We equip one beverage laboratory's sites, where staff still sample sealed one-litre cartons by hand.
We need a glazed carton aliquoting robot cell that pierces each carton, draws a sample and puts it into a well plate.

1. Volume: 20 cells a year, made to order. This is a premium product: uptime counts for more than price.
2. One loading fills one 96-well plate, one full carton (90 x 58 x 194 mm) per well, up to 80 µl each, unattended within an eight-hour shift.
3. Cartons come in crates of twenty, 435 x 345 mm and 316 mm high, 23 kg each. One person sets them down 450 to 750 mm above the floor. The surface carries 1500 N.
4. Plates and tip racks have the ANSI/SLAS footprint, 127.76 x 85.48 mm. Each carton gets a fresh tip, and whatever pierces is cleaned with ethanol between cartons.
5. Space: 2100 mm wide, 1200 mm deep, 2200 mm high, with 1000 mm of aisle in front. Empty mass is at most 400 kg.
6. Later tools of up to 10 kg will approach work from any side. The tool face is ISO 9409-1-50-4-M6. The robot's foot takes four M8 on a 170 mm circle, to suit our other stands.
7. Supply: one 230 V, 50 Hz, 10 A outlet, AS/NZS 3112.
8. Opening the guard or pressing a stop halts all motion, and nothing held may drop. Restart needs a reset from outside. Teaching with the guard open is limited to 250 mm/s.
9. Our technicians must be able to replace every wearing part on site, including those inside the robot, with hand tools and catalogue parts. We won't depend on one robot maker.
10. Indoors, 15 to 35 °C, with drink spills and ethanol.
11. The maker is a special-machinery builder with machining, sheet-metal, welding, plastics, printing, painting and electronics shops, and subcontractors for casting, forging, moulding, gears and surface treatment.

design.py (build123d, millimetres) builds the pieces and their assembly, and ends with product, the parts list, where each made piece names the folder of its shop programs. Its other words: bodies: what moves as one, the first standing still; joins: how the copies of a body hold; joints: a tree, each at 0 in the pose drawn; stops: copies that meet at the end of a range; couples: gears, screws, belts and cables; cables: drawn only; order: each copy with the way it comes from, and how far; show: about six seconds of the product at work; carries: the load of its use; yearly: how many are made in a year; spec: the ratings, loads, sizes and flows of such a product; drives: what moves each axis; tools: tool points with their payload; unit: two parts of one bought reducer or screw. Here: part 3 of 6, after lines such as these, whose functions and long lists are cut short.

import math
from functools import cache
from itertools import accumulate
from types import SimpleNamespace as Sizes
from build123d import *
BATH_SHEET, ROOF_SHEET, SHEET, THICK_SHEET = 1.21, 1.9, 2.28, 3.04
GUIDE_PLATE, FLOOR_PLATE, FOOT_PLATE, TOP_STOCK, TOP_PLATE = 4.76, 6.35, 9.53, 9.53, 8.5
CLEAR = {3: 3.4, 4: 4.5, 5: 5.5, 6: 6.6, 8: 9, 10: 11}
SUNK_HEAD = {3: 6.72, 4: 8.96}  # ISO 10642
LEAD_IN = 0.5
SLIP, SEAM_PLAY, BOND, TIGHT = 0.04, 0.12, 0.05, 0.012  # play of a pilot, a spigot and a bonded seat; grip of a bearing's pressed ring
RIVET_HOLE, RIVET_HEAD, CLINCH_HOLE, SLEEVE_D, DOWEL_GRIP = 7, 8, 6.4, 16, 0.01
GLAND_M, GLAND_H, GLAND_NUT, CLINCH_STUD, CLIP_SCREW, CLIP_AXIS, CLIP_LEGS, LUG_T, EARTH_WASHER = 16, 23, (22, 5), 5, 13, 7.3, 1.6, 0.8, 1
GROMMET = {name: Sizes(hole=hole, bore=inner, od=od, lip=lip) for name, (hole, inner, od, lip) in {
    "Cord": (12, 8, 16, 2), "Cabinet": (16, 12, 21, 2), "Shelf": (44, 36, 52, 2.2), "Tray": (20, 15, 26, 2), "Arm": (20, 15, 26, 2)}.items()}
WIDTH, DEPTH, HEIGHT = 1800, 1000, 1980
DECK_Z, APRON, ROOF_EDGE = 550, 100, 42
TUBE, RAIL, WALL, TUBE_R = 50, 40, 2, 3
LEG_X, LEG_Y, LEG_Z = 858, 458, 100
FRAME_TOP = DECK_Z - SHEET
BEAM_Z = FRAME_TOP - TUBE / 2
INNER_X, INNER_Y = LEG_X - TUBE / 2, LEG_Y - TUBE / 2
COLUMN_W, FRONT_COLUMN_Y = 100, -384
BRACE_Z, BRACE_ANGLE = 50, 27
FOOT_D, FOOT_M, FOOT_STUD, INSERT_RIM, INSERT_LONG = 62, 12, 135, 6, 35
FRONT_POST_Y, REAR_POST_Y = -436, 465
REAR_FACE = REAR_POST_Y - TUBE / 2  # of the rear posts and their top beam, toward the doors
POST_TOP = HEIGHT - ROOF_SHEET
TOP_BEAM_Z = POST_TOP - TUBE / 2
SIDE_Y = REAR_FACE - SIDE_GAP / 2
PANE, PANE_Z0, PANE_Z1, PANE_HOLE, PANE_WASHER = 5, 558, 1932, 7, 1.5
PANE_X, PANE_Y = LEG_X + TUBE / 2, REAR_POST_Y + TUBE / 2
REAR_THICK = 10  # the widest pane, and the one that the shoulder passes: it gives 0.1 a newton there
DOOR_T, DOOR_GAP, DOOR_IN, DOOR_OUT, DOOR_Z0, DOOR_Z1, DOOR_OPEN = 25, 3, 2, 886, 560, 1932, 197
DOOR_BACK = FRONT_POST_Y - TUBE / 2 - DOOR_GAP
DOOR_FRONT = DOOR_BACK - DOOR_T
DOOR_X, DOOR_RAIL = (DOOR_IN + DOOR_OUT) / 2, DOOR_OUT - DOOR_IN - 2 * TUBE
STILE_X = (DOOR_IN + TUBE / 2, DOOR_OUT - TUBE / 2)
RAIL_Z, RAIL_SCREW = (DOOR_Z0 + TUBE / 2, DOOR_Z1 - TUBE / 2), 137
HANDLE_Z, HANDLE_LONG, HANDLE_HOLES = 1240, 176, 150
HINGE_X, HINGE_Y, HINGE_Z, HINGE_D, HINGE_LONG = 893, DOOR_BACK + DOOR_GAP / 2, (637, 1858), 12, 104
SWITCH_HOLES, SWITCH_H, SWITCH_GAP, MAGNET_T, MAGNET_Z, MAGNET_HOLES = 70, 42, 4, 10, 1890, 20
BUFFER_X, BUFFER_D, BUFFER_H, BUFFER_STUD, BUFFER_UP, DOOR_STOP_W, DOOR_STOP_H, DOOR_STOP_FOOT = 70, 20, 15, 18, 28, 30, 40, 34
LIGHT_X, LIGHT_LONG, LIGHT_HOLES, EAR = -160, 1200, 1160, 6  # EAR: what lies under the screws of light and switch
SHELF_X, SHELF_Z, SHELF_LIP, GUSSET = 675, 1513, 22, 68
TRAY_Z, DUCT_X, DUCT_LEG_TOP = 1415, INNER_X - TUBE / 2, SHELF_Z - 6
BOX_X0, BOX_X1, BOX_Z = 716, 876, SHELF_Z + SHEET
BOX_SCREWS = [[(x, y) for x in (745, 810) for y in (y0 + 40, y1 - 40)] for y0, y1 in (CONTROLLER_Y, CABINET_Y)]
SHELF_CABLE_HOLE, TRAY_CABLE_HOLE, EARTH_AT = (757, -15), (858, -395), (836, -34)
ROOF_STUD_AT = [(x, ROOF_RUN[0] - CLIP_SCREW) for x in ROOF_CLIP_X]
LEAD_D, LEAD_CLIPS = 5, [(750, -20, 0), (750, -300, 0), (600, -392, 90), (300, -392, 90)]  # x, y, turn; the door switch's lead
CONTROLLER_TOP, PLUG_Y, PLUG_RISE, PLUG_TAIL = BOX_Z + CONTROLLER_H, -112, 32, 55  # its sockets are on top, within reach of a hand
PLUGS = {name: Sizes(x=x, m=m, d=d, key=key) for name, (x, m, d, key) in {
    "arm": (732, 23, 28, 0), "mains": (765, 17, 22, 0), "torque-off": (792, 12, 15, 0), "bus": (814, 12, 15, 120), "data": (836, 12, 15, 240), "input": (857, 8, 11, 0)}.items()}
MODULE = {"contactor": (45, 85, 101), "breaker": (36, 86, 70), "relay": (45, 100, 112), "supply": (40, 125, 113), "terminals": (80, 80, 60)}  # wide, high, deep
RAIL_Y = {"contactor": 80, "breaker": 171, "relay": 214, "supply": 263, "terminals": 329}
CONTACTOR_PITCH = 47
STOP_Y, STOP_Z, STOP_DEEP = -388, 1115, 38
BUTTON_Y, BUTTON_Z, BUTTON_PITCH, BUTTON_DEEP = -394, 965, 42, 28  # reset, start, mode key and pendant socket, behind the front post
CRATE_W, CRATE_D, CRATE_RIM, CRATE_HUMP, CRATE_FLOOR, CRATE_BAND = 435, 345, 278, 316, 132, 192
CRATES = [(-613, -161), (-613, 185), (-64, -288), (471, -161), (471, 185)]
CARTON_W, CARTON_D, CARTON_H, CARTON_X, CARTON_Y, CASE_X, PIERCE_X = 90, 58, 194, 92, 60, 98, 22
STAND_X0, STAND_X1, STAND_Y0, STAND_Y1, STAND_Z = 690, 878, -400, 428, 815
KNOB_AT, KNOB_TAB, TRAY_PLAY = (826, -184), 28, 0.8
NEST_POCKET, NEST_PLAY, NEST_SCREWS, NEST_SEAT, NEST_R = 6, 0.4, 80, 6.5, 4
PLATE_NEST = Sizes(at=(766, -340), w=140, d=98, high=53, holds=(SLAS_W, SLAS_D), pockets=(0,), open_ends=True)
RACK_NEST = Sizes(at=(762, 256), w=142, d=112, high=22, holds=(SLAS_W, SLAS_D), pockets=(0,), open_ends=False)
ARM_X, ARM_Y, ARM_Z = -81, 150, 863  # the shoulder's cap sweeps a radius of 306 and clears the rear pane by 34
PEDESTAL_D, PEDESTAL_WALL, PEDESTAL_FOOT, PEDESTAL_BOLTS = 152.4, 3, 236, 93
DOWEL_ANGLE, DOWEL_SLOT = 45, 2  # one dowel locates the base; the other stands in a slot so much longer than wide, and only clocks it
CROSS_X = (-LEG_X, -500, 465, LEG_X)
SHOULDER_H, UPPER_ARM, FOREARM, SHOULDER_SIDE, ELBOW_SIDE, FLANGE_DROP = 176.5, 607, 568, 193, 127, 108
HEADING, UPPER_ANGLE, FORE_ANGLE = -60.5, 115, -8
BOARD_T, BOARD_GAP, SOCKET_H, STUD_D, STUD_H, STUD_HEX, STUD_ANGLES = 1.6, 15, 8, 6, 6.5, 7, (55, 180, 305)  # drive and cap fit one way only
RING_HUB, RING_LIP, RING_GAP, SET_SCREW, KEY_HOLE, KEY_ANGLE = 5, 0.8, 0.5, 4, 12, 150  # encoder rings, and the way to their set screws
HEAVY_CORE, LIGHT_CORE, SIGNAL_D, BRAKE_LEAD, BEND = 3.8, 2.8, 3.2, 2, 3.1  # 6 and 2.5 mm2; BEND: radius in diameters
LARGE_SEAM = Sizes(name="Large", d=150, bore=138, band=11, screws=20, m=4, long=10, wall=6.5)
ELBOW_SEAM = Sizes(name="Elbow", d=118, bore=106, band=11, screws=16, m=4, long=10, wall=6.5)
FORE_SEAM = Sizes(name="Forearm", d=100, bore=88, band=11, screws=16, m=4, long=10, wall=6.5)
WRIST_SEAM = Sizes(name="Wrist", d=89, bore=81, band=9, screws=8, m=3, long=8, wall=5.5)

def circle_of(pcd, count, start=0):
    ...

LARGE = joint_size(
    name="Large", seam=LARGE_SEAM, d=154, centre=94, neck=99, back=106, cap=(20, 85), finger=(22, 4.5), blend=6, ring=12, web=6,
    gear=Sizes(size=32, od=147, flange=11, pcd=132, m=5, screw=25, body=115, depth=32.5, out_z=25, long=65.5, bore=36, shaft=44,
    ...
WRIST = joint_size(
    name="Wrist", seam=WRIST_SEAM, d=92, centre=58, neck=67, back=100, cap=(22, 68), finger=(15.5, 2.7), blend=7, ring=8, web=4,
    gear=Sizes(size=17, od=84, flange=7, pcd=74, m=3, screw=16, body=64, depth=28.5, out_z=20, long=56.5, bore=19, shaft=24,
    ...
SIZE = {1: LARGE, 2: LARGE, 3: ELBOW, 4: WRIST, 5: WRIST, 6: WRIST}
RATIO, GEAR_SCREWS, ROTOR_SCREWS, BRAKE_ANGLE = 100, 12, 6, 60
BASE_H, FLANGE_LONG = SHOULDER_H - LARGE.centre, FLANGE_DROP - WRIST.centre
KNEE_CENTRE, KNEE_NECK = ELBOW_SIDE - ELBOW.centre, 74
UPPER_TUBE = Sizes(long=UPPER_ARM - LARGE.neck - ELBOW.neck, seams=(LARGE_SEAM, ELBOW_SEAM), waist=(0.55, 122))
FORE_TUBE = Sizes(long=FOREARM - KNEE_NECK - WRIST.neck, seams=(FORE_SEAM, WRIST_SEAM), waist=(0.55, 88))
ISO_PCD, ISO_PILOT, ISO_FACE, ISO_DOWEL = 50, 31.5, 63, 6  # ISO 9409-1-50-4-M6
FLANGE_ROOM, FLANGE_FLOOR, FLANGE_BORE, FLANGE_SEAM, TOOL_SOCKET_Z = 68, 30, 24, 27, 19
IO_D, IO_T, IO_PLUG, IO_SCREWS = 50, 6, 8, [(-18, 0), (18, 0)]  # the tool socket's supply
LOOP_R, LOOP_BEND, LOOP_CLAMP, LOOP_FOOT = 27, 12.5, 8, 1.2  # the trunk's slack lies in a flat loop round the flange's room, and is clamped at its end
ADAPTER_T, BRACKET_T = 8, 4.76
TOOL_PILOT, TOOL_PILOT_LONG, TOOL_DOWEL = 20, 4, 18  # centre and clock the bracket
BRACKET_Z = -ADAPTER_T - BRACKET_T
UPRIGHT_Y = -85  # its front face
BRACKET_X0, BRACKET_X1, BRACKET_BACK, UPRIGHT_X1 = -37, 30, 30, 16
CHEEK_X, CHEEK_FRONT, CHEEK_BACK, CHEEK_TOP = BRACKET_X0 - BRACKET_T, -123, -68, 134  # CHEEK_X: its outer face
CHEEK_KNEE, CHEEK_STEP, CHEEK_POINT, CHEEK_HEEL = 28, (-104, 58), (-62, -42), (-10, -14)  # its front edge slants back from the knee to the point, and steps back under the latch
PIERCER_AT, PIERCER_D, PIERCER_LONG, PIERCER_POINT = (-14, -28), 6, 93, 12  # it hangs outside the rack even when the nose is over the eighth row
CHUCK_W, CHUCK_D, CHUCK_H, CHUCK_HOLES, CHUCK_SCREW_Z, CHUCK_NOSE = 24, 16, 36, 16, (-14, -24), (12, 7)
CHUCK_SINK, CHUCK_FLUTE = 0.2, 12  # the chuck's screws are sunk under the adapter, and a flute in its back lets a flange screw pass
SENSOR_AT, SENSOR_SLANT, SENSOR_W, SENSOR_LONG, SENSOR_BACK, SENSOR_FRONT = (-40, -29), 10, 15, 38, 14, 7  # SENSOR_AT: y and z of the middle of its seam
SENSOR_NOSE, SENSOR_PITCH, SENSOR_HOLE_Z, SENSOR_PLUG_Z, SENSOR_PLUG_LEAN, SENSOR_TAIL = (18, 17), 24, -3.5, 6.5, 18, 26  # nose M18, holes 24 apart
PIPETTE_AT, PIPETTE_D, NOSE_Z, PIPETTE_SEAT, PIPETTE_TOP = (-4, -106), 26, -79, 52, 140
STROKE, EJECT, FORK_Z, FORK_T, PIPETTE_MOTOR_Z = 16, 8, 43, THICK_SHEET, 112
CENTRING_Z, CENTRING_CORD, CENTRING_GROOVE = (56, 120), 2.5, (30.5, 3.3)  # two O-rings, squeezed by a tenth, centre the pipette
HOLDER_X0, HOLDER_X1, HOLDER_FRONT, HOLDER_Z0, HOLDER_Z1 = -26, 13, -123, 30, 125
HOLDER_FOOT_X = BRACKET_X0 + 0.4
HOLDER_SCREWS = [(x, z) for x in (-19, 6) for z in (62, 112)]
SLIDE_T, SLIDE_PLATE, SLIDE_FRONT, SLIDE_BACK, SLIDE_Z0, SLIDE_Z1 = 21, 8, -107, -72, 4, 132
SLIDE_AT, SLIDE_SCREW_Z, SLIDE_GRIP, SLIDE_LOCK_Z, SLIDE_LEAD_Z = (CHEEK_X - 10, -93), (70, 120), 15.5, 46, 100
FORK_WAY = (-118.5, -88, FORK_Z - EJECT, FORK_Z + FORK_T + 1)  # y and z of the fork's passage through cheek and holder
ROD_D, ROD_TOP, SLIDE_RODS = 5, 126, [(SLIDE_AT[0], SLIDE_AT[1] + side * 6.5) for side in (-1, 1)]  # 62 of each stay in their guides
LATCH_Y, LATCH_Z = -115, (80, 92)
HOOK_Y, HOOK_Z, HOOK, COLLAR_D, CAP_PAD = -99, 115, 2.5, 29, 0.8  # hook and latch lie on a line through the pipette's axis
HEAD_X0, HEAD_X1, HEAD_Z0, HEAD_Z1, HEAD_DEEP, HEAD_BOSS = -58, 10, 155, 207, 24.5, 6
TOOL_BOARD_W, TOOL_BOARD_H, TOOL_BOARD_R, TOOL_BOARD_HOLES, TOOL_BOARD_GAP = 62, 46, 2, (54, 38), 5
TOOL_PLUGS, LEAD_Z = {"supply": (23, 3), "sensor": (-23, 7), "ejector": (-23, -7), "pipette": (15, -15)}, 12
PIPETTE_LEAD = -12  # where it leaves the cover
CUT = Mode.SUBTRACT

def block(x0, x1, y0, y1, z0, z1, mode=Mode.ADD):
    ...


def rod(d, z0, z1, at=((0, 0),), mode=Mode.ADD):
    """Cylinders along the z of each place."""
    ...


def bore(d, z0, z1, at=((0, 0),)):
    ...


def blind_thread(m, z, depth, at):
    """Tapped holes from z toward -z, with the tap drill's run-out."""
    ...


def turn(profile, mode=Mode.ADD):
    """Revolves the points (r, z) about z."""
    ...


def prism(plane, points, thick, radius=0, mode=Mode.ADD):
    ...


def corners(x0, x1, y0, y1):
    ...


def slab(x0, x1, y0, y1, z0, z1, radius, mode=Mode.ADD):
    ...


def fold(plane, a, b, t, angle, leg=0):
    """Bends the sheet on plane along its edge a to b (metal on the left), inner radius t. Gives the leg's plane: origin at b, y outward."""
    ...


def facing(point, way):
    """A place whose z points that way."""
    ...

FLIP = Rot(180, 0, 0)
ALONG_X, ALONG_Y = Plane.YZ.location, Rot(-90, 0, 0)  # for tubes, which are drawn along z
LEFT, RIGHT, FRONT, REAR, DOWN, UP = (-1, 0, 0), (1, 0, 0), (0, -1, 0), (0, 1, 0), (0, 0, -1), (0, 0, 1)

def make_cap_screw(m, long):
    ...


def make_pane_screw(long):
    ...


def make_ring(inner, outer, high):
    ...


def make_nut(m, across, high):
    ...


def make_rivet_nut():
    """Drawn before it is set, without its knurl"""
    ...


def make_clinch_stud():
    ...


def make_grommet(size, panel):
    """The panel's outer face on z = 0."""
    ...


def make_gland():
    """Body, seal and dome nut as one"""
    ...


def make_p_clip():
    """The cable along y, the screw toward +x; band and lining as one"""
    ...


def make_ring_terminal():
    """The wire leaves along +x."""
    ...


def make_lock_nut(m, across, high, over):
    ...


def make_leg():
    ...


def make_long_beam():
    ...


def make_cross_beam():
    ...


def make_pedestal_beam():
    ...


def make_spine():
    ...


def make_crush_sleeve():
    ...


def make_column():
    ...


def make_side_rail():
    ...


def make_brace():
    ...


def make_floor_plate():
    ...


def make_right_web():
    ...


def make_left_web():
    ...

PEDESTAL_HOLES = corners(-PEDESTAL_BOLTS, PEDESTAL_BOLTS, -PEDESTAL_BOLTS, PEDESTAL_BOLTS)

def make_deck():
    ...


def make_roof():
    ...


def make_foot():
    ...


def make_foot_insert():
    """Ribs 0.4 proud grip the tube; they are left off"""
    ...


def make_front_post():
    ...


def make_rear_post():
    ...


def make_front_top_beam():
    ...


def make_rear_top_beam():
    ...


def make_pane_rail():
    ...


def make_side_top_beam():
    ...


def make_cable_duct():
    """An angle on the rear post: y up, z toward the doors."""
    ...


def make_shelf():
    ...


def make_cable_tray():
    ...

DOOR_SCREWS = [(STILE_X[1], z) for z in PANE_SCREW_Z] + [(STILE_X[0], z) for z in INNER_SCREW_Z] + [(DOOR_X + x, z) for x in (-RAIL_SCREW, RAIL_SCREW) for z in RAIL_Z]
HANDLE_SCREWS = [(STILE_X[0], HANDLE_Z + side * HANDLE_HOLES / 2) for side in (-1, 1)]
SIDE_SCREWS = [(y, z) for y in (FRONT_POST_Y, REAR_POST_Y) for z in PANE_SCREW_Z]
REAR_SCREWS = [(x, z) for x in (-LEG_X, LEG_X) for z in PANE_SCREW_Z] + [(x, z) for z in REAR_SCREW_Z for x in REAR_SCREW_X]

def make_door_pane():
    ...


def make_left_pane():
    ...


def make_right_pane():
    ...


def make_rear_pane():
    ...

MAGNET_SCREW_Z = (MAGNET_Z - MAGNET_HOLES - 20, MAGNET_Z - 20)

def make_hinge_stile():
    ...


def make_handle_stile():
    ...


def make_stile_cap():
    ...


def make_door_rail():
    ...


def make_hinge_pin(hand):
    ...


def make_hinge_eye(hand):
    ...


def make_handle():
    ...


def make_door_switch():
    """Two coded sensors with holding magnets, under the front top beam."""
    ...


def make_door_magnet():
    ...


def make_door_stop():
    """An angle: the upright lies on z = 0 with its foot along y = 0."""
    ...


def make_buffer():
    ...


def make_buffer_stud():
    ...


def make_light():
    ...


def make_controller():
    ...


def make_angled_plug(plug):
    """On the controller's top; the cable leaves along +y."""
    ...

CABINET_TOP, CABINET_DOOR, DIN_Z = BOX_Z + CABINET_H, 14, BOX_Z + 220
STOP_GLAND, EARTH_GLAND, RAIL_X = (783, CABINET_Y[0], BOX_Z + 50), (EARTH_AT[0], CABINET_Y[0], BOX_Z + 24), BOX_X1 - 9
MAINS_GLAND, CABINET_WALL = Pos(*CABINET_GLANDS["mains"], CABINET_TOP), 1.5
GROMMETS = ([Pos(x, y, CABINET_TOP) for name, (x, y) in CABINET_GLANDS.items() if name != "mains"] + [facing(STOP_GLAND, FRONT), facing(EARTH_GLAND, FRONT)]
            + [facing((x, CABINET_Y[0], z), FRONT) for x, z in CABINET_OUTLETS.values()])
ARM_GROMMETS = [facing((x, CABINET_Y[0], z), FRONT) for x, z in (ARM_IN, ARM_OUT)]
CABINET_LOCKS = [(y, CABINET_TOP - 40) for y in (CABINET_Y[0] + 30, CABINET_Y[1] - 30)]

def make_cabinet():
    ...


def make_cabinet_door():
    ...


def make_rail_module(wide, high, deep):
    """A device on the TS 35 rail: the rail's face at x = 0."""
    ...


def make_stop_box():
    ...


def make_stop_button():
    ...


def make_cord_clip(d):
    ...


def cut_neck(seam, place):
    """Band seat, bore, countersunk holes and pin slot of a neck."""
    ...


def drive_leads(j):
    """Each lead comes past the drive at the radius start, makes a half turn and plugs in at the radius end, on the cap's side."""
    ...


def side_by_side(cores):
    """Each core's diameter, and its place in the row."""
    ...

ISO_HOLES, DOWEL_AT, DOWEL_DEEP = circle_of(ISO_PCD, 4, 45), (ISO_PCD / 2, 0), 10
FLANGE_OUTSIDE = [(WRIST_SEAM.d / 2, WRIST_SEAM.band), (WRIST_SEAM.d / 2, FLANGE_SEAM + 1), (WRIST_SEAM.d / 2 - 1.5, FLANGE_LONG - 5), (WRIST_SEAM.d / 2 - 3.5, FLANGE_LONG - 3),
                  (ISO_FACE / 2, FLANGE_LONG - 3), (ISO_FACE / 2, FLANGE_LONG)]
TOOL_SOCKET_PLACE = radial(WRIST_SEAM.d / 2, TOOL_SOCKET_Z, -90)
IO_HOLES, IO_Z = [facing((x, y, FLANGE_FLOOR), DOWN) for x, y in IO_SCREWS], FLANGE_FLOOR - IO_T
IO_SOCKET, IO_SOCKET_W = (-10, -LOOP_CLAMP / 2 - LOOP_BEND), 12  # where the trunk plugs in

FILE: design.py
def make_tool_flange():
    r, face = WRIST_SEAM.d / 2, [Pos(x, y, FLANGE_LONG) for x, y in ISO_HOLES]
    with BuildPart() as flange:
        turn([(FLANGE_ROOM / 2, 0), (r, 0), *FLANGE_OUTSIDE[1:], (ISO_PILOT / 2, FLANGE_LONG), (ISO_PILOT / 2, FLANGE_LONG - 6), (FLANGE_BORE / 2, FLANGE_LONG - 6),
              (FLANGE_BORE / 2, FLANGE_FLOOR), (FLANGE_ROOM / 2, FLANGE_FLOOR)])
        cut_neck(WRIST_SEAM, Location())
        turn(corners(r - 0.5, r, FLANGE_SEAM - 0.8, FLANGE_SEAM), CUT)
        blind_thread(6, 0, 12, face)
        bore(ISO_DOWEL + SLIP / 2, FLANGE_LONG, FLANGE_LONG - DOWEL_DEEP, [DOWEL_AT])
        bore(8, 1, -12, [TOOL_SOCKET_PLACE])
        blind_thread(3, 0, 7, IO_HOLES)
    return flange.part


def make_tool_socket():
    with BuildPart() as plug:
        turn([(0, -12), (4, -12), (4, 0), (5.5, 0), (5.5, 3), (4, 3), (4, 7), (2.8, 7), (2.8, 3), (0, 3)])
    return plug.part


def make_socket_cap():
    with BuildPart() as cap:
        turn([(4, 3.3), (5.5, 3.3), (5.5, 8), (5, 8.5), (0, 8.5), (0, 7), (4, 7)])
    return cap.part


def make_tool_supply():
    with BuildPart() as module:
        rod(IO_D, IO_Z, FLANGE_FLOOR)
        x, y = IO_SOCKET
        block(x, 4, y - IO_SOCKET_W / 2, y + IO_SOCKET_W / 2, IO_Z - IO_PLUG, IO_Z)  # keyed side-entry sockets with their plugs
        bore(CLEAR[3], IO_Z, FLANGE_FLOOR, IO_SCREWS)
    return module.part


def make_loop_clamp():
    """Under the supply's screw, it grips the cores between their slack and their plug. Band and rubber lining as one"""
    half, screw = LOOP_CLAMP / 2, IO_SCREWS[0]
    with BuildPart() as clamp:
        block(-LOOP_R - 5.7, 5.7 - LOOP_R, -half, half, TOOL_SOCKET_Z - 3, IO_Z)
        slab(-LOOP_R, screw[0] + 3.5, -half, half, IO_Z - LOOP_FOOT, IO_Z, 2)
        bore(CLEAR[3], IO_Z - LOOP_FOOT, IO_Z, [screw])
        for d, x in side_by_side(drive_leads(WRIST)["tube"].cores):
            bore(d, -half, half, [facing((x - LOOP_R, 0, TOOL_SOCKET_Z), REAR)])
        block(-LOOP_R - SIGNAL_D, 6 - LOOP_R, -half, half, TOOL_SOCKET_Z - 0.4, TOOL_SOCKET_Z + 0.4, CUT)
    return clamp.part


# ================================================================ tool
def pilot_profile(d, z, long):
    """A slip-fit spigot, from its chamfered end to its root at z."""
    r = (d - SLIP / 2) / 2
    return [(r - LEAD_IN, z + long), (r, z + long - math.copysign(LEAD_IN, long)), (r, z)]


ADAPTER_PROFILE = [*pilot_profile(ISO_PILOT, 0, 4), (ISO_FACE / 2, 0), (ISO_FACE / 2, -ADAPTER_T), *pilot_profile(TOOL_PILOT, -ADAPTER_T, -TOOL_PILOT_LONG)[::-1]]
CHUCK_TOP_HOLES = [(side * CHUCK_HOLES / 2, 0) for side in (-1, 1)]
HEAD_AT = ((HEAD_X0 + HEAD_X1) / 2, (HEAD_Z0 + HEAD_Z1) / 2)
BOARD_HOLES = [(x * TOOL_BOARD_HOLES[0] / 2, y * TOOL_BOARD_HOLES[1] / 2) for x, y in corners(-1, 1, -1, 1)]
HEAD_PLACE = Plane((HEAD_AT[0], UPRIGHT_Y + BRACKET_T, HEAD_AT[1]), x_dir=RIGHT, z_dir=REAR).location  # behind the upright, out of the pipette's way
HOLDER_HOLES = [facing((x, UPRIGHT_Y, z), FRONT) for x, z in HOLDER_SCREWS]
CHUCK_SCREWS = [Pos(PIERCER_AT[0] + x, PIERCER_AT[1] + y, -ADAPTER_T) for x, y in CHUCK_TOP_HOLES]

HEAD_GLAND = Plane(((HEAD_X1 - HEAD_X0) / 2 + HEAD_BOSS, TOOL_PLUGS["supply"][1], GLAND_NUT[0] / 2 + 0.3), x_dir=REAR, z_dir=RIGHT).location
BRACKET_THREADS = [HEAD_PLACE * Pos(x, y) for x, y in BOARD_HOLES]
SENSOR_PLACE = Pos(CHEEK_X - SENSOR_W / 2, *SENSOR_AT) * Rot(SENSOR_SLANT, 0, 0)
SENSOR_HOLES = [facing((SENSOR_W / 2, side * SENSOR_PITCH / 2, SENSOR_HOLE_Z), LEFT) for side in (-1, 1)]  # on the cheek
SENSOR_PLUG_PLACE = SENSOR_PLACE * Pos(0, -SENSOR_LONG / 2, SENSOR_PLUG_Z) * Rot(0, -SENSOR_PLUG_LEAN, 0)
SLIDE_HOLES = [facing((CHEEK_X, SLIDE_AT[1], z), LEFT) for z in SLIDE_SCREW_Z]
SLIDE_LOCK = facing((CHEEK_X - SLIDE_T, SLIDE_AT[1], SLIDE_LOCK_Z), LEFT)
CHEEK_THREADS = SLIDE_HOLES + [SENSOR_PLACE * place for place in SENSOR_HOLES]


def make_adapter():
    with BuildPart() as adapter:
        turn([(0, 4), *ADAPTER_PROFILE, (0, -ADAPTER_T - TOOL_PILOT_LONG)])
        bore(CLEAR[6], 0, -ADAPTER_T, ISO_HOLES)
        bore(ISO_DOWEL - DOWEL_GRIP, 0, -ADAPTER_T, [DOWEL_AT])
    return adapter.part


def make_tool_bracket(slotted=True):
    t, floor, y0 = BRACKET_T, Plane.XY.offset(BRACKET_Z), UPRIGHT_Y + 2 * BRACKET_T
    with BuildPart() as bracket:
        prism(floor, [(BRACKET_X0, y0), (UPRIGHT_X1, y0), (UPRIGHT_X1, y0 + 8), (BRACKET_X1, -30), (BRACKET_X1, 20), (20, BRACKET_BACK), (-24, BRACKET_BACK), (BRACKET_X0, 10)], t)
        fold(floor, (BRACKET_X0, y0), (UPRIGHT_X1, y0), t, 90)
        upright, z0 = Plane.XZ.offset(-UPRIGHT_Y - t), BRACKET_Z + 2 * t
        prism(upright, [(BRACKET_X0, z0), (UPRIGHT_X1, z0), (UPRIGHT_X1, HEAD_Z0 - 6), (HEAD_X1, HEAD_Z0), (HEAD_X1, HEAD_Z1), (HEAD_X0, HEAD_Z1), (HEAD_X0, HEAD_Z0),
                        (BRACKET_X0, HEAD_Z0 - 6)], t)
        bore(CLEAR[6], BRACKET_Z, BRACKET_Z + t, ISO_HOLES)
        bore(TOOL_PILOT + SLIP / 2, BRACKET_Z, BRACKET_Z + t)
        if slotted:  # the pilot locates the bracket; the dowel stands in an open slot and only clocks it
            with BuildSketch(floor), Locations((DOWEL_AT[0] + ISO_DOWEL - DOWEL_SLOT / 2, DOWEL_AT[1])):
                SlotCenterToCenter(2 * ISO_DOWEL, ISO_DOWEL + SLIP)
            extrude(amount=t, mode=CUT)
        with Locations(*CHUCK_SCREWS):
            CounterSinkHole(CLEAR[4] / 2, SUNK_HEAD[4] / 2 + CHUCK_SINK, t, 90)
        bore(CLEAR[3], 0, -t, HOLDER_HOLES)
        bore(3, 0, -t, BRACKET_THREADS)
    return bracket.part


def make_bracket_cheek():
    """Welded to the left edges of floor and upright, it braces them and carries ejector and sensor."""
    (step_y, step_z), (heel_y, heel_z) = CHEEK_STEP, CHEEK_HEEL
    with BuildPart() as cheek:
        prism(Plane.YZ.offset(CHEEK_X), [(CHEEK_FRONT, CHEEK_KNEE), CHEEK_POINT, (heel_y - 12, heel_z - 22), CHEEK_HEEL, (CHEEK_BACK + 16, 12), (CHEEK_BACK, 40), (CHEEK_BACK, CHEEK_TOP),
                                         (step_y, CHEEK_TOP), (step_y, step_z + 6), (CHEEK_FRONT, step_z - 4)], BRACKET_T, 3)
        prism(Plane.YZ.offset(CHEEK_X), corners(*FORK_WAY[:2], FORK_WAY[2] - 1, FORK_WAY[3]), BRACKET_T, mode=CUT)
        bore(3, 0, -BRACKET_T, CHEEK_THREADS)
    return cheek.part


CHUCK_R, CHUCK_BORE, CHUCK_FLUTE_AT = 4, PIERCER_D + 0.03, Vector(ISO_HOLES[2]) - Vector(PIERCER_AT)
CHUCK_SIDE_HOLES = [facing((0, -CHUCK_D / 2, z), FRONT) for z in CHUCK_SCREW_Z]


def make_piercer_chuck():
    with BuildPart() as chuck:
        slab(-CHUCK_W / 2, CHUCK_W / 2, -CHUCK_D / 2, CHUCK_D / 2, CHUCK_NOSE[1] - CHUCK_H, 0, CHUCK_R)
        rod(CHUCK_NOSE[0], -CHUCK_H, 0)
        bore(CHUCK_FLUTE, 0, -CHUCK_H, [CHUCK_FLUTE_AT])
        bore(CHUCK_BORE, 0, -CHUCK_H)
        blind_thread(4, 0, 9, CHUCK_TOP_HOLES)
        bore(4, 0, -CHUCK_D / 2, CHUCK_SIDE_HOLES)
    return chuck.part


PIERCER_R = PIERCER_D / 2
PIERCER_PROFILE = [(0.15, -PIERCER_LONG), (PIERCER_R, PIERCER_POINT - PIERCER_LONG), (PIERCER_R, 0)]


def make_piercer():
    with BuildPart() as piercer:
        turn([(0, -PIERCER_LONG), *PIERCER_PROFILE, (0, 0)])
    return piercer.part


def make_sensor():
    """The back of its case, on the seam z = 0: a shouldered shell with a round crown, the lamps' dome and the M12 plug."""
    w, half = SENSOR_W / 2, SENSOR_LONG / 2
    with BuildPart() as sensor:
        with BuildSketch(Plane.XZ.offset(-half)):
            with BuildLine():
                Polyline((-w + 1, SENSOR_BACK - 5.5), (-w, SENSOR_BACK - 6.5), (-w, 0), (w, 0), (w, SENSOR_BACK - 6.5), (w - 1, SENSOR_BACK - 5.5))
                ThreePointArc((w - 1, SENSOR_BACK - 5.5), (0, SENSOR_BACK - 0.5), (-w + 1, SENSOR_BACK - 5.5))
            make_face()
        extrude(amount=SENSOR_LONG)
        fillet(sensor.faces().sort_by(Axis.Y)[-1].edges().filter_by_position(Axis.Z, 1, SENSOR_BACK), 0.8)
        with BuildSketch(Plane.XY.offset(SENSOR_BACK - 6)), Locations((0, 6)):
            RectangleRounded(SENSOR_W - 1.5, 22, 4)
        extrude(amount=7.5, taper=8)
        fillet(sensor.edges().group_by(Axis.Z)[-1], 2)
        rod(12, 0, 8, [facing((0, -half, SENSOR_PLUG_Z), FRONT)])
    return sensor.part


def make_sensor_front():
    """The front of its case, with the screw holes and the nose that holds the lens."""
    (d, long), w, half = SENSOR_NOSE, SENSOR_W / 2, SENSOR_LONG / 2
    with BuildPart() as front:
        prism(Plane.YZ.offset(-w), [(-half, 0), (-half, 2 - SENSOR_FRONT), (2 - half, -SENSOR_FRONT), (half - 2, -SENSOR_FRONT), (half, 2 - SENSOR_FRONT), (half, 0)], SENSOR_W)
        rod(d, 1 - SENSOR_FRONT, -long)
        fillet(front.edges().group_by(Axis.Z)[0], 2)
        block(w, d, -d, d, 0, -long, CUT)  # flat, to lie on the cheek
        bore(d - 6, 0.6 - long, -long)
        bore(CLEAR[3] - 0.2, 0, SENSOR_W, SENSOR_HOLES)
        bore(5.8, SENSOR_W - 3, SENSOR_W, SENSOR_HOLES)
    return front.part


def make_sensor_nut():
    """The plug's knurled nut."""
    out = facing((0, 0, 0), FRONT)
    with BuildPart() as nut:
        rod(14.6, 1, 9, [out])
        bore(1.2, 2, 8, [out * Pos(x, y) for x, y in circle_of(15.2, 18)])
        bore(12, 0, 8, [out])
    return nut.part


def make_sensor_plug():
    with BuildPart() as plug:
        rod(14.6, 9, 29, [facing((0, 0, 0), FRONT)])
        fillet(plug.edges().filter_by(GeomType.CIRCLE).sort_by(Axis.Y)[0], 6)
        with Locations((0, -20, 0)):
            Cone(6.5, 3.5, SENSOR_TAIL, align=(Align.CENTER, Align.CENTER, Align.MIN))
    return plug.part


def holder_outline(grow=0, left=HOLDER_X0):
    with BuildSketch() as outline:
        Polygon(*corners(left, HOLDER_X1 + grow, HOLDER_FRONT - grow, UPRIGHT_Y), align=None)
        fillet(outline.vertices().group_by(Axis.Y)[0].sort_by(Axis.X)[-1], 15 + grow)
    return outline.sketch


def make_pipette_holder():
    with BuildPart() as holder:
        extrude(Pos(0, 0, HOLDER_Z0) * holder_outline(), HOLDER_Z1 - HOLDER_Z0, UP)
        prism(Plane.XZ.offset(-UPRIGHT_Y), [(HOLDER_X0, HOLDER_Z0), (HOLDER_X0, CHEEK_STEP[1]), (HOLDER_FOOT_X, CHEEK_STEP[1] - 4), (HOLDER_FOOT_X, HOLDER_Z0)],
              UPRIGHT_Y - HOLDER_FRONT)  # its foot reaches the cheek, and covers the fork
        extrude(Pos(0, 0, HOLDER_Z0) * holder_outline(6, HOLDER_FOOT_X), 10, UP)
        root = Pos(0, 0, HOLDER_Z0 + 10) * holder_outline(0, HOLDER_FOOT_X)
        fillet([e for e in holder.edges().filter_by_position(Axis.Z, HOLDER_Z0 + 9.9, HOLDER_Z0 + 10.1) if root.distance_to(Vertex(e @ 0.5)) < 0.1], 5)
        block(HOLDER_X1, HOLDER_X1 + HOOK, HOOK_Y - 4, HOOK_Y + 4, HOOK_Z, HOOK_Z + 4)  # the cap hooks under it
        bore(PIPETTE_D + 0.5, PIPETTE_SEAT, HOLDER_Z1, [PIPETTE_AT])
        bore(22, HOLDER_Z0, PIPETTE_SEAT, [PIPETTE_AT])
        bore(CENTRING_GROOVE[0], -CENTRING_GROOVE[1] / 2, CENTRING_GROOVE[1] / 2, [(*PIPETTE_AT, z) for z in CENTRING_Z])
        block(BRACKET_X0, PIPETTE_AT[0] + 4, *FORK_WAY, CUT)
        bore(2.4, 0, -9, [facing((x, UPRIGHT_Y, z), REAR) for x, z in HOLDER_SCREWS] + [facing((HOLDER_X0, LATCH_Y, z), LEFT) for z in LATCH_Z])
    return holder.part


def make_pipette_cap():
    """Hooked on the right and latched on the left, it presses on the pipette with two pads. Unlatched, it slides off the hook and lifts."""
    (x, y), under, ceiling, slide = PIPETTE_AT, HOLDER_Z1 + 0.5, PIPETTE_TOP + CAP_PAD, HOOK + 0.5
    with BuildPart() as cap:
        extrude(Pos(0, 0, under) * holder_outline(), ceiling + 4 - under, UP)
        fillet(cap.edges().group_by(Axis.Z)[-1], 3)
        block(HOLDER_X0 - 7, HOLDER_X0, LATCH_Y - 5, LATCH_Y + 5, under, HOLDER_Z1 + 6)  # lug under the latch's bail
        block(HOLDER_X1 - 1, HOLDER_X1 + 3.3, HOOK_Y - 8, HOOK_Y + 8, HOOK_Z - 6, under + 10)  # tongue with its window
        block(HOLDER_X1 - 1, HOLDER_X1 + 0.3, HOOK_Y - 8, HOOK_Y + 8, HOOK_Z - 6, under, CUT)
        block(HOLDER_X1, HOLDER_X1 + 4, HOOK_Y - 4.4, HOOK_Y + 4.4, HOOK_Z, HOOK_Z + 5.5, CUT)
        for d, top in ((COLLAR_D + 0.8, ceiling), (11, ceiling + 4)):  # room for the collar and the plug
            with BuildSketch(Plane.XY.offset(under)), Locations((x - slide / 2, y)):
                SlotCenterToCenter(slide, d)
            extrude(amount=top - under, mode=CUT)
        rod(5, PIPETTE_TOP, ceiling, [(x, y + side * 9.5) for side in (-1, 1)])
    return cap.part


def make_latch():
    """Base, lever and bail, shut; the base's back on x = 0."""
    top = HOLDER_Z1 + 6
    with BuildPart() as latch:
        block(-1, 0, -8, 8, LATCH_Z[0] - 6, 112)
        prism(Plane.XZ.offset(-6), [(-1, 112), (-11, 110), (-11, 98), (-1, 97)], 12)
        prism(Plane.XZ.offset(-6), [(-11, 100), (-10, 72), (-13, 64), (-12, 63), (-9, 72), (-9.5, 100)], 12)
        for side in (-1, 1):
            block(-4.5, -2, side * 6, side * 8, 100, top + 2.5)
        block(-4.5, -2, -8, 8, top, top + 2.5)
        bore(3.2, -1, 14, [facing((0, 0, z), LEFT) for z in LATCH_Z])
        bore(6.4, 1, 14, [facing((0, 0, z), LEFT) for z in LATCH_Z])
    return latch.part


def make_tapping_screw(long):
    with BuildPart() as screw:
        turn([(0, 2.2), (2, 2.2), (2.8, 1.4), (2.8, 0), (1.45, 0), (1.45, -long), (0, -long)])
    return screw.part


CONE_COLLAR = corners(5, 8, PIPETTE_SEAT + 1, PIPETTE_SEAT + 3)  # holds the cone in the body against the push of fitting a tip


def make_pipette_body():
    with BuildPart() as body:
        turn([(5, PIPETTE_SEAT), (PIPETTE_D / 2, PIPETTE_SEAT), (PIPETTE_D / 2, PIPETTE_TOP), (2.5, PIPETTE_TOP), (2.5, PIPETTE_TOP - 2), (11, PIPETTE_TOP - 2), (11, PIPETTE_SEAT + 4), (5, PIPETTE_SEAT + 4)])
        turn(corners(PIPETTE_D / 2 - 1, COLLAR_D / 2, PIPETTE_TOP - 3, PIPETTE_TOP))  # for the fingers
        turn(corners(2.5, 4, PIPETTE_TOP, PIPETTE_TOP + 8))  # socket M8
        turn(CONE_COLLAR, CUT)
        block(9, 11.5, -1.5, 1.5, PIPETTE_SEAT + 4, 110)  # guides the nut
    return body.part


def make_pipette_plug():
    with BuildPart() as plug:
        turn([(4, 2), (5, 2), (5, 12), (4.2, 12), (4.2, 18), (2.5, 24), (0, 24), (0, 8), (4, 8)])
    return plug.part


def make_pipette_cone():
    """Cylinder and air passage down to the tip's seat."""
    with BuildPart() as cone:
        turn([(0.7, NOSE_Z), (2, NOSE_Z), (2.75, NOSE_Z + 14), (2.75, 16), (5, 22), (5, PIPETTE_SEAT + 4), (1.5, PIPETTE_SEAT + 4), (1.5, 24), (0.7, 23)])
        turn(CONE_COLLAR)
    return cone.part


def make_pipette_motor():
    """Stepper motor with its lead screw."""
    with BuildPart() as motor:
        rod(22, PIPETTE_MOTOR_Z, PIPETTE_TOP - 4)
        rod(3.5, 84, PIPETTE_MOTOR_Z)
    return motor.part


def make_pipette_piston():
    top = PIPETTE_MOTOR_Z - STROKE
    with BuildPart() as piston:
        turn([(0, 26), (1.48, 26), (1.48, PIPETTE_SEAT + 4), (4, PIPETTE_SEAT + 4), (4, 88), (10.9, 88), (10.9, top), (1.8, top), (1.8, 67), (0, 67)])
        block(8.8, 11, -1.6, 1.6, 88, top, CUT)
    return piston.part


def make_pipette_sleeve():
    """Pushes the used tip off the cone. It stays in the holder, on the fork, when the pipette is drawn out."""
    with BuildPart() as sleeve:
        turn([(2.85, NOSE_Z + 14), (4, NOSE_Z + 14), (6.3, 2), (10, 14), (10.5, 22), (10.5, FORK_Z), (8.5, FORK_Z), (8.5, FORK_Z + FORK_T + 0.3), (10.5, FORK_Z + FORK_T + 0.3), (10.5, PIPETTE_SEAT),
              (5.1, PIPETTE_SEAT), (5.1, 14), (2.85, 6)])
    return sleeve.part


def make_ejector_fork():
    (x, y), (sx, sy) = PIPETTE_AT, SLIDE_AT
    with BuildPart() as fork:
        with BuildSketch():
            Polygon((sx - 5, sy - 11), (CHEEK_X + 1, sy - 11), (x - 22, y - 11.7), (x + 2, y - 11.7), (x + 2, y + 12.2), (x - 22, y + 12.2), (CHEEK_X + 6, sy + 4), (CHEEK_X - 1, sy + 4),
                    (sx + 5, sy + 11), (sx - 5, sy + 11), align=None)
            with Locations((x + 10, y)):
                SlotCenterToCenter(20, 17.6, mode=CUT)
            with Locations(*SLIDE_RODS):
                Circle(CLEAR[3] / 2, mode=CUT)
        extrude(amount=FORK_T, dir=UP)
    return fork.part


def make_ejector_slide():
    """A base plate that follows the cheek, a closed guide block with the rods' end plate inside, and the end switches along its back."""
    (x, y), face, plate = SLIDE_AT, CHEEK_X - SLIDE_T, CHEEK_X - SLIDE_PLATE
    nose, room = CHEEK_FRONT + 1.5, (FORK_Z - EJECT - 4, FORK_Z + FORK_T + 9)
    with BuildPart() as slide:
        prism(Plane.YZ.offset(plate), [(nose, CHEEK_KNEE + 1), (SLIDE_FRONT + 5, SLIDE_Z0 + 4), (SLIDE_BACK - 4, SLIDE_Z0), (CHEEK_BACK + 1, SLIDE_Z0 + 10), (CHEEK_BACK - 1, SLIDE_Z1),
                                       (SLIDE_FRONT, SLIDE_Z1), (SLIDE_FRONT, CHEEK_STEP[1] + 2), (nose, CHEEK_STEP[1] - 6)], SLIDE_PLATE, 2)
        prism(Plane.YZ.offset(face), [(SLIDE_FRONT, SLIDE_Z0 + 13), (SLIDE_FRONT + 3, SLIDE_Z0 + 7), (SLIDE_BACK - 5, SLIDE_Z0 + 4), (SLIDE_BACK, SLIDE_Z0 + 12), (SLIDE_BACK, SLIDE_Z1 - 4),
                                      (SLIDE_FRONT, SLIDE_Z1 - 4)], SLIDE_T, 2)
        chamfer(slide.faces().sort_by(Axis.X)[0].edges(), 1.5)
        for groove_y, z0, z1 in ((y, SLIDE_Z0, SLIDE_LOCK_Z - 7), (SLIDE_BACK - 9, SLIDE_Z0, SLIDE_LOCK_Z - 7), (SLIDE_FRONT + 6, SLIDE_LOCK_Z + 12, SLIDE_Z1)):  # grooves for switches and lead
            block(face, face + 2.5, groove_y - 1.5, groove_y + 1.5, z0, z1, CUT)
        for z, high, proud in ((22, 10, 1), (50, 24, 2), (82, 11, 2), (108, 11, 2)):  # end switches and lead clips
            slab(face - proud, plate, SLIDE_BACK - 6, SLIDE_BACK + 4, z - high / 2, z + high / 2, 1)
        block(face - 2, face + 1, y - 4, SLIDE_BACK - 8, 76, 88)  # the motor's cover
        block(face - 6, face + 3, SLIDE_FRONT + 2, SLIDE_FRONT + 10, SLIDE_LEAD_Z, SLIDE_LEAD_Z + 10)  # the lead's outlet
        block(x - 5.5, CHEEK_X, y - 11.7, y + 11.7, *room, CUT)
        bore(ROD_D + 0.06, room[1], ROD_TOP + 1, SLIDE_RODS)
        bore(6, SLIDE_Z0 - 4, room[0], SLIDE_RODS)  # for the fork's screws and their key
        bore(CLEAR[3], 0, SLIDE_T, SLIDE_HOLES)
        bore(6, SLIDE_GRIP, SLIDE_T, SLIDE_HOLES)
        bore(5, 0, -6, [SLIDE_LOCK])
    return slide.part


def make_ejector_rod():
    """Two guide rods and their end plate."""
    (x, y), z = SLIDE_AT, FORK_Z + FORK_T
    with BuildPart() as pusher:
        slab(x - 5, x + 5, y - 11, y + 11, z, z + 8, 2)
        rod(ROD_D, z, ROD_TOP, SLIDE_RODS)
        bore(3, z, z + 7, SLIDE_RODS)
    return pusher.part


def make_cable_tie():
    """Round two leads that lie side by side along x."""
    with BuildPart() as tie:
        with BuildSketch():
            SlotOverall(10.4, 6.4)
            SlotOverall(8.4, 4.4, mode=CUT)
        extrude(amount=1.25, both=True)
        block(-2.2, 2.2, 2.4, 6.6, -2, 2)
    return tie.part


def make_tool_board():
    with BuildPart() as board:
        slab(-TOOL_BOARD_W / 2, TOOL_BOARD_W / 2, -TOOL_BOARD_H / 2, TOOL_BOARD_H / 2, 0, BOARD_T, TOOL_BOARD_R)
        bore(3.2, 0, BOARD_T, BOARD_HOLES)
    return board.part


def make_head_cover():
    w, h, top = (HEAD_X1 - HEAD_X0) / 2, (HEAD_Z1 - HEAD_Z0) / 2, TOOL_BOARD_GAP + BOARD_T
    with BuildPart() as cover:
        slab(-w, w, -h, h, 0, HEAD_DEEP, 4)
        fillet(cover.edges().group_by(Axis.Z)[-1], 2)
        slab(2 - w, w - 2, 2 - h, h - 2, 0, HEAD_DEEP - 2, 2, CUT)
        rod(8.4, top, HEAD_DEEP - 2, BOARD_HOLES)
        bore(CLEAR[3], top, HEAD_DEEP, BOARD_HOLES)
        bore(6, top + 10, HEAD_DEEP, BOARD_HOLES)
        y = TOOL_PLUGS["supply"][1]  # a bay holds the gland's nut
        block(w - 2, w + HEAD_BOSS, y - 15, y + 15, 0, HEAD_DEEP)
        block(w - 2, w + HEAD_BOSS - 2, y - 13, y + 13, 0, GLAND_NUT[0] + 0.6, CUT)
        bore(GLAND_M + 0.4, 0, -2, [HEAD_GLAND])
        for y0, y1 in ((PIPETTE_LEAD, TOOL_PLUGS["ejector"][1]), (TOOL_PLUGS["sensor"][1],) * 2):  # notches, open to the rim: the cover lifts off the plugged leads
            block(-w, 2 - w, y0 - 2.5, y1 + 2.5, 0, LEAD_Z + 3, CUT)
    return cover.part


def frame(origin, x, z):
    return Plane(origin, x_dir=x, z_dir=z).location


VERTICAL = Vector(UP)
AHEAD = Vector(RIGHT).rotate(Axis.Z, HEADING)
ASIDE = AHEAD.cross(VERTICAL)
UPPER_WAY, FORE_WAY = [AHEAD.rotate(Axis((0, 0, 0), ASIDE), angle) for angle in (UPPER_ANGLE, FORE_ANGLE)]
WRIST_STEP = WRIST.neck + WRIST.centre
BASE_AT = Pos(ARM_X, ARM_Y, ARM_Z)
CENTRE = {1: Vector(ARM_X, ARM_Y, ARM_Z + SHOULDER_H)}  # where each housing's neck meets its axis
CENTRE[2] = CENTRE[1] + ASIDE * SHOULDER_SIDE
CENTRE[3] = CENTRE[2] + UPPER_WAY * UPPER_ARM
CENTRE[4] = CENTRE[3] - ASIDE * ELBOW_SIDE + FORE_WAY * FOREARM
CENTRE[5] = CENTRE[4] + ASIDE * WRIST_STEP
CENTRE[6] = CENTRE[5] + AHEAD * WRIST_STEP
OUTPUT_WAY = {1: -VERTICAL, 2: -ASIDE, 3: -ASIDE, 4: ASIDE, 5: AHEAD, 6: -VERTICAL}
NECK_WAY = {1: ASIDE, 2: UPPER_WAY, 3: -UPPER_WAY, 4: -FORE_WAY, 5: -ASIDE, 6: -AHEAD}
HUB_WAY = {1: RIGHT, 2: -VERTICAL, 3: FORE_WAY, 4: AHEAD, 5: -VERTICAL, 6: RIGHT}
JOINT = {n: frame(CENTRE[n] + OUTPUT_WAY[n] * j.centre, NECK_WAY[n], OUTPUT_WAY[n]) for n, j in SIZE.items()}
HUB = {n: frame(JOINT[n].position, HUB_WAY[n], OUTPUT_WAY[n]) for n in SIZE}
UPPER_AT = frame(CENTRE[2] + UPPER_WAY * LARGE.neck, -ASIDE, UPPER_WAY)
KNEE_AT = frame(JOINT[3].position, FORE_WAY, ASIDE)
FORE_AT = frame(CENTRE[3] - ASIDE * ELBOW_SIDE + FORE_WAY * KNEE_NECK, ASIDE, FORE_WAY)
STRAP_AT, KEYED = FORE_AT * Rot(0, 0, 180), Rot(0, 0, KEY_ANGLE - 90)  # KEYED: the set screws face the skirt's key hole
TOOL = Pos(CENTRE[6] - VERTICAL * FLANGE_DROP)
SEAMS = [(LARGE_SEAM, HUB[1], "frame"), (LARGE_SEAM, HUB[2], "shoulder"), (LARGE_SEAM, UPPER_AT * FLIP, "upper arm"),
         (ELBOW_SEAM, UPPER_AT * Pos(0, 0, UPPER_TUBE.long), "upper arm"), (ELBOW_SEAM, HUB[3], "forearm"), (FORE_SEAM, FORE_AT * FLIP, "forearm"),
         (WRIST_SEAM, FORE_AT * Pos(0, 0, FORE_TUBE.long), "forearm"), (WRIST_SEAM, HUB[4], "wrist 1"), (WRIST_SEAM, HUB[5], "wrist 2"), (WRIST_SEAM, HUB[6], "tool")]
SIDES, HERE = (-1, 1), (Location(),)
LEGS = [(x * LEG_X, y * LEG_Y) for y in SIDES for x in SIDES]
PANE_SCREWS = ([facing((side * x, DOOR_FRONT - PANE, z), FRONT) for side in SIDES for x, z in DOOR_SCREWS]
               + [facing((side * (PANE_X + PANE), y, z), (side, 0, 0)) for side in SIDES for y, z in SIDE_SCREWS])
REAR_PANE_SCREWS = [facing((x, PANE_Y + REAR_THICK, z), REAR) for x, z in REAR_SCREWS]
MAGNET_SCREWS = [facing((side * STILE_X[0], DOOR_BACK, z), REAR) for side in SIDES for z in MAGNET_SCREW_Z]
SWITCH_SCREWS = [facing((side * SWITCH_HOLES / 2, FRONT_POST_Y, POST_TOP - TUBE), DOWN) for side in SIDES]
DOOR_STOPS = [frame((side * BUFFER_X, DOOR_BACK + BUFFER_H, z), across, REAR) for side in SIDES for z, across in ((DECK_Z, LEFT), (POST_TOP - TUBE, RIGHT))]
BUFFERS = [place * Pos(0, BUFFER_UP) for place in DOOR_STOPS]
LIGHT_SCREWS = [facing((LIGHT_X + side * LIGHT_HOLES / 2, REAR_FACE, TOP_BEAM_Z), FRONT) for side in SIDES]
RIVET_NUTS = ([place * Pos(0, 0, -PANE) for place in PANE_SCREWS] + [place * Pos(0, 0, -REAR_THICK) for place in REAR_PANE_SCREWS]
              + [facing((side * x, DOOR_FRONT, z), FRONT) for side in SIDES for x, z in HANDLE_SCREWS] + MAGNET_SCREWS + SWITCH_SCREWS + LIGHT_SCREWS)
ROOF_STUDS = [frame((x, y, POST_TOP), FRONT, DOWN) for x, y in ROOF_STUD_AT]
EARTH_STUD = frame((*EARTH_AT, BOX_Z), REAR, UP)
CASES = [Pos(x + side * CASE_X, y, DECK_Z + CRATE_FLOOR) for x, y in CRATES for side in SIDES]
PLATE_AT = Pos(*PLATE_NEST.at, STAND_Z + PLATE_NEST.high - NEST_POCKET)
RACK_AT = Pos(*RACK_NEST.at, STAND_Z + RACK_NEST.high - NEST_POCKET)
PEDESTAL_PLACES = [Pos(ARM_X + x, ARM_Y + y) for x, y in PEDESTAL_HOLES]
CHUCK_AT = TOOL * Pos(*PIERCER_AT, BRACKET_Z)
PIPETTE_PLACE = TOOL * Pos(*PIPETTE_AT)
TIE_AT = TOOL * Pos(-76, -68, 40) * Rot(0, 0, 90)
HEAD_HOLES = [TOOL * HEAD_PLACE * Pos(x, y) for x, y in BOARD_HOLES]
STOP_AT = Plane((PANE_X, STOP_Y, STOP_Z), x_dir=REAR, z_dir=RIGHT).location
BUTTON_AT = Plane((PANE_X, BUTTON_Y, BUTTON_Z), x_dir=REAR, z_dir=RIGHT).location
ON_CONTROLLER = {name: Pos(plug.x, PLUG_Y, CONTROLLER_TOP) for name, plug in PLUGS.items()}
PLUG_AT = (380, 730)


def at(piece, places):
    return [place * piece for place in places]


def in_joints(j, piece, frames=JOINT, places=HERE):
    return at(piece, [frames[n] * place for n in SIZE if SIZE[n] is j for place in places])


def in_seams(seam, piece, places=HERE):
    return at(piece, [where * place for kind, where, body in SEAMS if kind is seam for place in places])


def from_front(pcd, z):
    return [Pos(x, y, z) for x, y in circle_of(pcd, GEAR_SCREWS)]


def from_back(pcd, z, count=3, start=0):
    return [Pos(x, y, z) * FLIP for x, y in circle_of(pcd, count, start)]


if __name__ == "__main__":
    assembly = Compound(children=[
        *at(make_leg(), [Pos(x, y) for x, y in LEGS]),  # Leg
        *at(make_long_beam(), [Pos(0, side * LEG_Y, BEAM_Z) * ALONG_X for side in SIDES]),  # Long beam
        *at(make_cross_beam(), [Pos(x, 0, BEAM_Z) * ALONG_Y for x in CROSS_X]),  # Cross beam
        Pos(ARM_X - PEDESTAL_BOLTS, 0, BEAM_Z) * ALONG_Y * make_pedestal_beam(),  # Pedestal beam-1
        Pos(0, 0, BEAM_Z) * ALONG_Y * make_spine(),  # Spine-1
        *at(make_crush_sleeve(), [place * Pos(0, 0, FRAME_TOP - TUBE) for place in PEDESTAL_PLACES]),  # Crush sleeve
        *at(make_column(), [Pos(0, y) for y in (FRONT_COLUMN_Y, LEG_Y)]),  # Column
        *at(make_floor_plate(), [Pos(0, y) for y in (FRONT_COLUMN_Y, LEG_Y)]),  # Floor plate
        Pos(0, INNER_Y, BRACE_Z) * Rot(90 - BRACE_ANGLE, 0, 0) * Rot(0, 0, 180) * make_brace(),  # Brace-1

        *at(make_side_rail(), [Pos(side * LEG_X, 0, LEG_Z + 2 + RAIL / 2) * ALONG_Y for side in SIDES]),  # Side rail
        Pos(0, LEG_Y + 14) * make_left_web(),  # Left web-1
        Pos(0, LEG_Y + 14) * make_right_web(),  # Right web-1
        Pos(0, 0, DECK_Z) * make_deck(),  # Deck-1
        *at(make_foot_insert(), [Pos(x, y, LEG_Z) for x, y in LEGS]),  # Foot insert
        *at(make_nut(FOOT_M, 18, 6), [Pos(x, y, LEG_Z - INSERT_RIM - 6) for x, y in LEGS]),  # Foot nut
        *at(make_foot(), [Pos(x, y) for x, y in LEGS]),  # Levelling foot
        *at(make_front_post(), [Pos(side * LEG_X, FRONT_POST_Y) * Rot(0, 0, 90 - 90 * side) for side in SIDES]),  # Front post
        *at(make_rear_post(), [Pos(side * LEG_X, REAR_POST_Y) * Rot(0, 0, 45 - 45 * side) for side in SIDES]),  # Rear post
        Pos(0, FRONT_POST_Y, TOP_BEAM_Z) * ALONG_X * make_front_top_beam(),  # Front top beam-1
        Pos(0, REAR_POST_Y, TOP_BEAM_Z) * ALONG_X * make_rear_top_beam(),  # Rear top beam-1
        *at(make_side_top_beam(), [Pos(side * LEG_X, SIDE_Y, TOP_BEAM_Z) * ALONG_Y for side in SIDES]),  # Side top beam
        Pos(0, 0, HEIGHT) * make_roof(),  # Roof-1
        Location() * make_shelf(),  # Shelf-1
        Pos(0, SIDE_Y, TRAY_Z) * make_cable_tray(),  # Cable tray-1
        frame((INNER_X, REAR_FACE + TUBE_R + SHEET, 0), RIGHT, FRONT) * make_cable_duct(),  # Cable duct-1
        Pos(0, PANE_Y - RAIL / 2, DECK_Z + RAIL / 2) * ALONG_X * make_pane_rail(),  # Pane rail-1
        *at(make_hinge_stile(), [Pos(side * STILE_X[1], DOOR_BACK - DOOR_T / 2) for side in SIDES]),  # Hinge stile
        *at(make_handle_stile(), [Pos(side * STILE_X[0], DOOR_BACK - DOOR_T / 2) for side in SIDES]),  # Handle stile
        *at(make_stile_cap(), [Pos(side * x, DOOR_BACK - DOOR_T / 2, z) for side in SIDES for x in STILE_X for z in (DOOR_Z0, DOOR_Z1 - ROOF_SHEET)]),  # Stile cap
        *at(make_door_rail(), [Pos(side * DOOR_X, DOOR_BACK - DOOR_T / 2, z) * ALONG_X for side in SIDES for z in RAIL_Z]),  # Door rail
        *at(make_hinge_pin(-1), [Pos(-HINGE_X, HINGE_Y, z) for z in HINGE_Z]),  # Left hinge pin
        *at(make_hinge_eye(-1), [Pos(-HINGE_X, HINGE_Y, z) for z in HINGE_Z]),  # Left hinge eye
        *at(make_hinge_pin(1), [Pos(HINGE_X, HINGE_Y, z) for z in HINGE_Z]),  # Right hinge pin
        *at(make_hinge_eye(1), [Pos(HINGE_X, HINGE_Y, z) for z in HINGE_Z]),  # Right hinge eye
        *at(make_door_pane(), [frame((0, DOOR_FRONT - PANE, 0), LEFT, REAR), frame((0, DOOR_FRONT, 0), RIGHT, FRONT)]),  # Door pane
        Pos(-PANE_X - PANE, 0) * ALONG_X * make_left_pane(),  # Left pane-1
        Pos(PANE_X, 0) * ALONG_X * make_right_pane(),  # Right pane-1
        frame((0, PANE_Y, 0), LEFT, REAR) * make_rear_pane(),  # Rear pane-1
        *at(make_rivet_nut(), RIVET_NUTS),  # Rivet nut
        *at(make_ring(5.3, 20, PANE_WASHER), PANE_SCREWS + REAR_PANE_SCREWS),  # Pane washer
        *at(make_pane_screw(16), [place * Pos(0, 0, PANE_WASHER) for place in PANE_SCREWS]),  # Pane screw
        *at(make_pane_screw(25), [place * Pos(0, 0, PANE_WASHER) for place in REAR_PANE_SCREWS]),  # Rear pane screw
        *at(make_handle(), [frame((side * STILE_X[0], DOOR_FRONT - PANE, HANDLE_Z), RIGHT, FRONT) for side in SIDES]),  # Handle
        *at(make_cap_screw(5, 25), [facing((side * x, DOOR_FRONT - PANE - 10, z), FRONT) for side in SIDES for x, z in HANDLE_SCREWS]),  # Handle screw
        *at(make_door_magnet(), [frame((side * STILE_X[0], DOOR_BACK, 0), LEFT, REAR) for side in SIDES]),  # Door magnet
        *at(make_cap_screw(5, 16), [place * Pos(0, 0, 5) for place in MAGNET_SCREWS]),  # Magnet screw
        Pos(0, FRONT_POST_Y, POST_TOP - TUBE) * make_door_switch(),  # Door switch-1
        *at(make_cap_screw(5, 16), [place * Pos(0, 0, EAR) for place in SWITCH_SCREWS]),  # Switch screw
        *at(make_door_stop(), DOOR_STOPS),  # Door stop
        *at(make_buffer(), BUFFERS),  # Door buffer
        *at(make_buffer_stud(), BUFFERS),  # Buffer stud
        *at(make_lock_nut(6, 10, 5.2, 7), [place * Pos(0, 0, GUIDE_PLATE) for place in BUFFERS]),  # Buffer nut
        Pos(LIGHT_X, REAR_FACE, TOP_BEAM_Z) * make_light(),  # Strip light-1
        *at(make_cap_screw(5, 16), [place * Pos(0, 0, EAR) for place in LIGHT_SCREWS]),  # Light screw
        Location() * make_controller(),  # Arm controller-1
        ON_CONTROLLER["arm"] * make_angled_plug(PLUGS["arm"]),  # Arm plug-1
        ON_CONTROLLER["mains"] * make_angled_plug(PLUGS["mains"]),  # Controller plug-1
        ON_CONTROLLER["torque-off"] * make_angled_plug(PLUGS["torque-off"]),  # Signal plug-1
        ON_CONTROLLER["bus"] * make_angled_plug(PLUGS["bus"]),  # Bus plug-1
        ON_CONTROLLER["data"] * make_angled_plug(PLUGS["data"]),  # Data plug-1
        ON_CONTROLLER["input"] * make_angled_plug(PLUGS["input"]),  # Input plug-1
        Location() * make_cabinet(),  # Cabinet-1
        *at(make_grommet(GROMMET["Cabinet"], CABINET_WALL), GROMMETS),  # Cabinet grommet
        *at(make_grommet(GROMMET["Arm"], CABINET_WALL), ARM_GROMMETS),  # Arm grommet
        *at(make_gland(), [MAINS_GLAND, TOOL * HEAD_PLACE * HEAD_GLAND]),  # Gland
        *at(make_nut(GLAND_M, *GLAND_NUT), [MAINS_GLAND * Pos(0, 0, -CABINET_WALL) * FLIP, TOOL * HEAD_PLACE * HEAD_GLAND * Pos(0, 0, -2) * FLIP]),  # Gland nut
        Pos(*SHELF_CABLE_HOLE, BOX_Z) * make_grommet(GROMMET["Shelf"], SHEET),  # Shelf grommet-1
        Pos(*TRAY_CABLE_HOLE, TRAY_Z + SHEET) * make_grommet(GROMMET["Tray"], SHEET),  # Tray grommet-1
        *at(make_clinch_stud(), [*[place * Pos(0, 0, -ROOF_SHEET) for place in ROOF_STUDS], EARTH_STUD * Pos(0, 0, -SHEET), Pos(*KNOB_AT, STAND_Z)]),  # Clinch stud
        *at(make_p_clip(), [place * Pos(-CLIP_SCREW, 0) for place in ROOF_STUDS]),  # Roof clip
        EARTH_STUD * make_ring(5.3, 10, EARTH_WASHER),  # Earth washer-1
        EARTH_STUD * Pos(0, 0, EARTH_WASHER) * make_ring_terminal(),  # Earth lug-1
        *at(make_lock_nut(5, 8, 4.7, 6.2), [*[place * Pos(0, 0, CLIP_LEGS) for place in ROOF_STUDS], EARTH_STUD * Pos(0, 0, EARTH_WASHER + LUG_T)]),  # Stud nut
        *at(make_cord_clip(LEAD_D), [Pos(x, y, POST_TOP) * Rot(0, 0, turned) * frame((0, 0, 0), DOWN, REAR) for x, y, turned in LEAD_CLIPS]),  # Lead clip
        Location() * make_cabinet_door(),  # Cabinet door-1
        *at(make_cap_screw(5, 16), [facing((BOX_X0 + 4, y, z), LEFT) for y, z in CABINET_LOCKS]),  # Cabinet screw
        *at(make_rail_module(*MODULE["contactor"]), [Pos(RAIL_X, RAIL_Y["contactor"] + y, DIN_Z) for y in (0, CONTACTOR_PITCH)]),  # Contactor
        Pos(RAIL_X, RAIL_Y["breaker"], DIN_Z) * make_rail_module(*MODULE["breaker"]),  # Breaker-1
        Pos(RAIL_X, RAIL_Y["relay"], DIN_Z) * make_rail_module(*MODULE["relay"]),  # Safety relay-1
        Pos(RAIL_X, RAIL_Y["supply"], DIN_Z) * make_rail_module(*MODULE["supply"]),  # Power supply-1
        Pos(RAIL_X, RAIL_Y["terminals"], DIN_Z) * make_rail_module(*MODULE["terminals"]),  # Terminals-1
        *at(make_cap_screw(6, 10), [facing((x, y, SHELF_Z), DOWN) for x, y in BOX_SCREWS[0] + BOX_SCREWS[1]]),  # Box screw
        STOP_AT * make_stop_box(),  # Stop box-1
        STOP_AT * Pos(0, 0, PANE) * make_stop_button(),  # Stop button-1
